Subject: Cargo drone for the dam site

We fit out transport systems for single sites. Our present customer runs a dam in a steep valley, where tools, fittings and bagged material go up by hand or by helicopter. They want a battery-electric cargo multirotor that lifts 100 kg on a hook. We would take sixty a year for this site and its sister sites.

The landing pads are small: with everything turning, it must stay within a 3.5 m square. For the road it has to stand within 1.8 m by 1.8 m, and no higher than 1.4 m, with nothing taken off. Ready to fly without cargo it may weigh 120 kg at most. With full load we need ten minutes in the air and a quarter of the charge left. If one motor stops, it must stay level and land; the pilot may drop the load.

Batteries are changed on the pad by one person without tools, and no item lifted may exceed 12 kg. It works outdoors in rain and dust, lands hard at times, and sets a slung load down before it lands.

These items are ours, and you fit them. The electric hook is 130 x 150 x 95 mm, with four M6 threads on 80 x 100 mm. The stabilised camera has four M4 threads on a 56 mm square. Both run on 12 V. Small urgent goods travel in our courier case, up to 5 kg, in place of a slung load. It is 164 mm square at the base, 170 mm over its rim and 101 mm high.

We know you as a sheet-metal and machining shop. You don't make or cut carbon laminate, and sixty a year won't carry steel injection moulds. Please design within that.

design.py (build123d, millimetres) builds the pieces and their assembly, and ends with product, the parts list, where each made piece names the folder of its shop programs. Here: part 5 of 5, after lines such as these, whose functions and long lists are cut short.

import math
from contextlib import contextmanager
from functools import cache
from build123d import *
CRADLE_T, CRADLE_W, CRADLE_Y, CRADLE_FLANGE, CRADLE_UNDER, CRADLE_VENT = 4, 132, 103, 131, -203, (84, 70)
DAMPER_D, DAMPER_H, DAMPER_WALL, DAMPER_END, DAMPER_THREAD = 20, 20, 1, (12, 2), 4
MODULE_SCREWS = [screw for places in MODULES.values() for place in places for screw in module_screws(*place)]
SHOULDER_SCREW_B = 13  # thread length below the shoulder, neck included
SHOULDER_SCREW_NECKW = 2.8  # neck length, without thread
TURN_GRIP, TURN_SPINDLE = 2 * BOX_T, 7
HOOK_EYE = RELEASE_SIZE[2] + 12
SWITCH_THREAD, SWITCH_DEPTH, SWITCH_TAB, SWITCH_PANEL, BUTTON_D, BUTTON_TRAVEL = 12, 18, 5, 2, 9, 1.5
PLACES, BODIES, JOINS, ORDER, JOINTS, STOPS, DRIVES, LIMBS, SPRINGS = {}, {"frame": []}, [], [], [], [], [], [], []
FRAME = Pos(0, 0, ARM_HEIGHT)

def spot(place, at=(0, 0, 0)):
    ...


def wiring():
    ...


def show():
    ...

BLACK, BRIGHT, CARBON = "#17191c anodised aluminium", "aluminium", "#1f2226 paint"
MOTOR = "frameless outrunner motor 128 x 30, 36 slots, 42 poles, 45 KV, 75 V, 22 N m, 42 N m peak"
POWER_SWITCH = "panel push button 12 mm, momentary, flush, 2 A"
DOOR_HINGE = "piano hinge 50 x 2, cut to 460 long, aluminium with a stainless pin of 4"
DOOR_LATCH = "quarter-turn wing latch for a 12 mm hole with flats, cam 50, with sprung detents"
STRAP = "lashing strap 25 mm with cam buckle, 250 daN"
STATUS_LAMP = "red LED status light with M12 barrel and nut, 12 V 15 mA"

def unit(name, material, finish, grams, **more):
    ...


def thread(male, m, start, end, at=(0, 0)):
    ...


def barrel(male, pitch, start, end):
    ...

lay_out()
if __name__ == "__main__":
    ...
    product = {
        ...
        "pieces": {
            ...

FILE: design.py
            "Latch spring": unit("torsion spring, wire 1, 8 mean diameter, 5.5 coils, legs 14, 1.2 N mm a degree, fitted 85 degrees from free",
                                 "stainless spring steel 301", "stainless steel", 1),
            "Standoff": unit("brass board spacer, 10 long, tapped M3 through", "brass", "brass", 1.76,
                             threads=[thread(False, 3, 0, 5), thread(False, 3, 10, 5)]),
            "Converter": unit("DC-DC converter, 36 to 90 V in, 12.6 V 10 A out, with a 4 A input fuse and loop-through terminals", "aluminium", "aluminium", 110),
            "Radio": unit("telemetry and video radio 2.4 and 5.8 GHz, serial and Ethernet, 12 V 8 W", "aluminium", "aluminium", 90),
            "Receiver": unit("dual satellite receiver, RTK, 5 V 1 W", "aluminium", "aluminium", 70),
            "Damper": unit("hollow damping ball 20 x 20, 30 Shore A, 1 N/mm upright and 0.2 sideways, for 60 to 120 g, M4 stud 10 mm and tapped hole",
                           "silicone rubber and steel", "black rubber", 5,
                           threads=[thread(True, 4, 0, -10), thread(False, 4, DAMPER_H, DAMPER_H - DAMPER_THREAD)]),
            "Lock nut M4": {"bought": "ISO10511 M4"},
            "Flight controller": unit("flight controller with two inertial sensors, barometer, compass, protected ports and two supply inputs, 12 to 88 V, 5 W",
                                      "aluminium", "aluminium", 320),
            "Satellite antenna": unit("helical satellite antenna 24 x 64, M6 stud", "ABS", "#17181a plastic", 30, threads=[thread(True, 6, 0, -6)]),
            "Whip antenna": unit("whip antenna 2.4 GHz, 165 long, M6 stud", "ABS", "#17181a plastic", 20, threads=[thread(True, 6, 0, -6)]),
            "Hinge bush": unit("wrapped composite bush 10 x 12 x 15", "mild steel strip with sintered bronze and PTFE lining", "tin-plated steel", 3.89),
            "Hinge pin": unit("shoulder screw 10 x 40, M8, ISO 7379, 12.9", "alloy steel 12.9, zinc-flake coated", "zinc steel", 38.9,
                              threads=[thread(True, 8, -SHOULDER_SCREW_NECKW, -SHOULDER_SCREW_B)]),
            "Friction washer": unit("friction washer 22 x 10.2 x 1, moulded lining, friction 0.35, 30 MPa", "phenolic laminate", "#3a3b3d plastic", 0.55),
            "Brake spring": unit("zinc-flake coated disc spring to DIN 2093 series A, 20 x 10.2 x 1.1, 1.55 high when free, 1,520 N as fitted at 1.21",
                                 "spring steel 51CrV4", "zinc steel", 2.01),
            "Bearing outer ring": {"bought": "BEARING 6004"},
            "Bearing inner ring": {"bought": "BEARING 6004"},
            "Stator stack": unit(MOTOR, "laminated silicon steel", "steel", 950),
            "Stator windings": unit(MOTOR, "copper, varnished", "#35211a plastic", 450),
            "Magnet ring": unit(MOTOR, "steel ring with neodymium magnets", "#1d2024 paint", 640),
            "Shim ring": unit("shim ring 20 x 28 x 0.5, steel, DIN 988", "steel", "steel", 1.2),
            "Circlip": unit("shaft circlip DIN 471 20 x 1.2, groove 19 x 1.3", "spring steel", "blackened spring steel", 1.3),
            "Controller board": unit("sensorless brushless speed controller board, potted, IP67, 18 cells, 120 A, 250 A peak, with moulded-in supply leads "
                                     "and sealed sockets for the phases, an isolated PWM input and a 12 V lamp", "FR4 in potting resin", "black plastic", 290),
            "Phase plug": unit("keyed and sealed three-pole plug for 16 mm2 leads, IP67, 7 mm contacts, 120 A, 250 A peak", "PA6 and brass", "black plastic", 25),
            "Cable bush": unit("rubber cable bush for a 3 mm cable in a 6 mm hole, 7 long", "rubber EPDM", "black rubber", 0.2),
            "Lamp module": unit("LED module 30 mm, 12 V 2 W", "aluminium", "steel", 6),
            "E-clip 4": {"bought": "DIN6799 4"},
            "Battery pack": unit("lithium battery pack, 18 cells, 66.6 V 30 Ah, 15 C, with protection board, thermistor, 400 A fuse and a self-holding "
                                 "switch that pre-charges the load through 4.7 ohm before it closes",
                                 "lithium pouch cells in a case", "#303236 plastic", 9300),
            "Door hinge fixed leaf": unit(DOOR_HINGE, "aluminium", BLACK, 115),
            "Door hinge moving leaf": unit(DOOR_HINGE, "aluminium", BLACK, 72),
            "Door latch": unit(DOOR_LATCH, "zinc die-cast", "black paint", 6, threads=[barrel(True, 1, 0, -8.5)]),
            "Door latch wing": unit(DOOR_LATCH, "zinc die-cast", "black paint", 12),
            "Door latch nut": unit(DOOR_LATCH, "zinc steel", "zinc steel", 1.9, threads=[barrel(False, 1, -TURN_GRIP, -TURN_GRIP - 3)]),
            "Door latch cam": unit(DOOR_LATCH, "zinc steel", "zinc steel", 26),
            "Door pad": unit("self-adhesive foam pad 44 x 50 x 10", "EPDM foam", "#2a2b2d foam", 3.5),
            "Rivet": {"bought": "RIVET 4x4"},
            "Handle screw": unit("thread-forming screw for plastics 4 x 12", "stainless steel", "stainless steel", 1.4,
                                 threads=[{**thread(True, 4, 0, -12), "pitch": -1.8}]),
            "Status lamp": unit(STATUS_LAMP, "brass, nickel-plated", "red plastic", 12, threads=[barrel(True, 1, 0, -22)]),
            "Status lamp nut": unit(STATUS_LAMP, "brass, nickel-plated", "nickel", 1.7, threads=[barrel(False, 1, 0, 2.5)]),
            "Power switch": unit(POWER_SWITCH, "stainless steel 304", "stainless steel", 5, threads=[barrel(True, 0.75, 0, -SWITCH_THREAD)]),
            "Power button": unit(POWER_SWITCH, "stainless steel 304", "#17181a plastic", 0.8),
            "Power switch nut": unit(POWER_SWITCH, "nickel brass", "nickel", 1.1, threads=[barrel(False, 0.75, -SWITCH_PANEL, -SWITCH_PANEL - 3)]),
            "Disc spring": unit("disc spring DIN 2093 C, 31.5 x 16.3 x 0.8, 690 N", "stainless spring steel 301", "stainless steel", 3.6, flexible=True),
            "Cargo case": unit("cargo case 170 x 170 x 101", "PP", "#1f2327 plastic", 600, prop=True),
            "Cargo strap": unit(STRAP, "polyester fabric webbing", "#17181a fabric", 22),
            "Buckle": unit(STRAP, "zinc die-cast", "black paint", 48),
            "Button screw M3x10": {"bought": "ISO7380 M3x10", "finish": "stainless steel"},
            "Button screw M3x6": {"bought": "ISO7380 M3x6", "finish": "stainless steel"},
            "Button screw M3x8": {"bought": "ISO7380 M3x8", "finish": "stainless steel"},
            "Button screw M4x10": {"bought": "ISO7380 M4x10", "finish": "stainless steel"},
            "Button screw M4x20": {"bought": "ISO7380 M4x20", "finish": "blackened steel"},
            "Button screw M4x40": {"bought": "ISO7380 M4x40", "finish": "stainless steel"},
            "Button screw M4x6": {"bought": "ISO7380 M4x6", "finish": "stainless steel"},
            "Button screw M4x8": {"bought": "ISO7380 M4x8", "finish": "stainless steel"},
            "Button screw M5x12": {"bought": "ISO7380 M5x12", "finish": "stainless steel"},
            "Button screw M5x16": {"bought": "ISO7380 M5x16", "finish": "stainless steel"},
            "Button screw M5x25": {"bought": "ISO7380 M5x25", "finish": "stainless steel"},
            "Button screw M5x30": {"bought": "ISO7380 M5x30", "finish": "stainless steel"},
            "Button screw M5x50": {"bought": "ISO7380 M5x50", "finish": "stainless steel"},
            "Button screw M5x8": {"bought": "ISO7380 M5x8", "finish": "stainless steel"},
            "Button screw M6x50": {"bought": "ISO7380 M6x50", "finish": "blackened steel"},
            "Button screw M8x40": {"bought": "ISO7380 M8x40", "finish": "stainless steel"},
            "Cap screw M4x50": {"bought": "ISO4762 M4x50", "finish": "blackened steel"},
            "Cap screw M4x6": {"bought": "ISO4762 M4x6", "finish": "blackened steel"},
            "Cap screw M5x16": {"bought": "ISO4762 M5x16", "finish": "blackened steel"},
            "Cap screw M5x30": {"bought": "ISO4762 M5x30", "finish": "blackened steel"},
            "Cap screw M5x75": {"bought": "ISO4762 M5x75", "finish": "stainless steel"},
            "Cap screw M6x12": {"bought": "ISO4762 M6x12", "finish": "blackened steel"},
            "Cap screw M6x16": {"bought": "ISO4762 M6x16", "finish": "blackened steel"},
            "Cap screw M6x20": {"bought": "ISO4762 M6x20", "finish": "blackened steel"},
        },
        "bodies": BODIES,
        "joins": JOINS,
        "joints": JOINTS,
        "stops": STOPS,
        "limbs": LIMBS,
        "springs": SPRINGS,
        "drives": DRIVES,
        "tools": [{"on": "Cargo release-1", "at": spot(FRAME, (0, 0, CRADLE_UNDER - HOOK_EYE)), "payload_kg": 100}],
        # With the case unstrapped, the rated load hangs from the hook on a line through the fairlead; the tray itself takes only the case.
        "carries": [{"on": ["Cargo release-1"], "newtons": 981}],
        "balances": True,
        # Main rail, 66.6 V (75.6 full), 490 A in hover at full load and 1,490 A at full thrust: four packs in parallel, 122 A and 372 A each.
        #   Each goes through its own switch, 400 A fuse, 400 A socket and a 35 mm2 silicone pair to its own two terminals on the bus plates.
        #   All four sockets and both ports of every pack have the same pin-out.
        #   Each of the eight speed controllers takes a 16 mm2 pair from the bus (61 A in hover, 186 A peak).
        #   It feeds its motor through a plug and three 16 mm2 phase leads (99 A in hover, 198 A peak).
        #   The motors have no brakes or encoders: the controllers read the rotor's position from the phases. Each upper controller feeds its tip lamp.
        #   Two feeds, each fused with 10 A at the bus, go to the converters and loop on to the two supply inputs of the flight controller.
        # 12 V rail, 4 A, for the payload only: the converters' 12.6 V is joined by diodes on the hub board.
        #   Gimbal, cargo release and radio have a 2 A fuse each, the status lamp and each regulator 0.5 A.
        # 5 V rails, 0.2 A each: one regulator on the hub board for the satellite receiver, and one for the rangefinder.
        # Signals: nothing is shared. Each speed controller has its own PWM pair, and gimbal, release, radio, receiver, rangefinder and each pack their own
        #   serial line, through the hub board. An Ethernet lead takes the video from the gimbal to the radio; coaxial leads go to the five antennas.
        # Start: the power button wakes the packs. Each first charges the controllers' 10 mF through its 4.7 ohm resistor (16 A at most, 29 J in all),
        #   closes its main switch once the bus is within 3 V, and gives up after 1 s if it isn't. It then holds itself on, so an open lead switches nothing off.
        # Stop: the remote stop command ends the PWM signals, and a controller without a signal shuts down.
        #   With the motors disarmed, holding the power button makes the flight controller open the packs' switches, which cuts the main rail.
        "cables": wiring(),
        "order": ORDER,
        "show": show(),
        "spec": {"grams": 105000, "volts": 66.6, "watts": 32500, "size": [None, None, 1250]},
    }
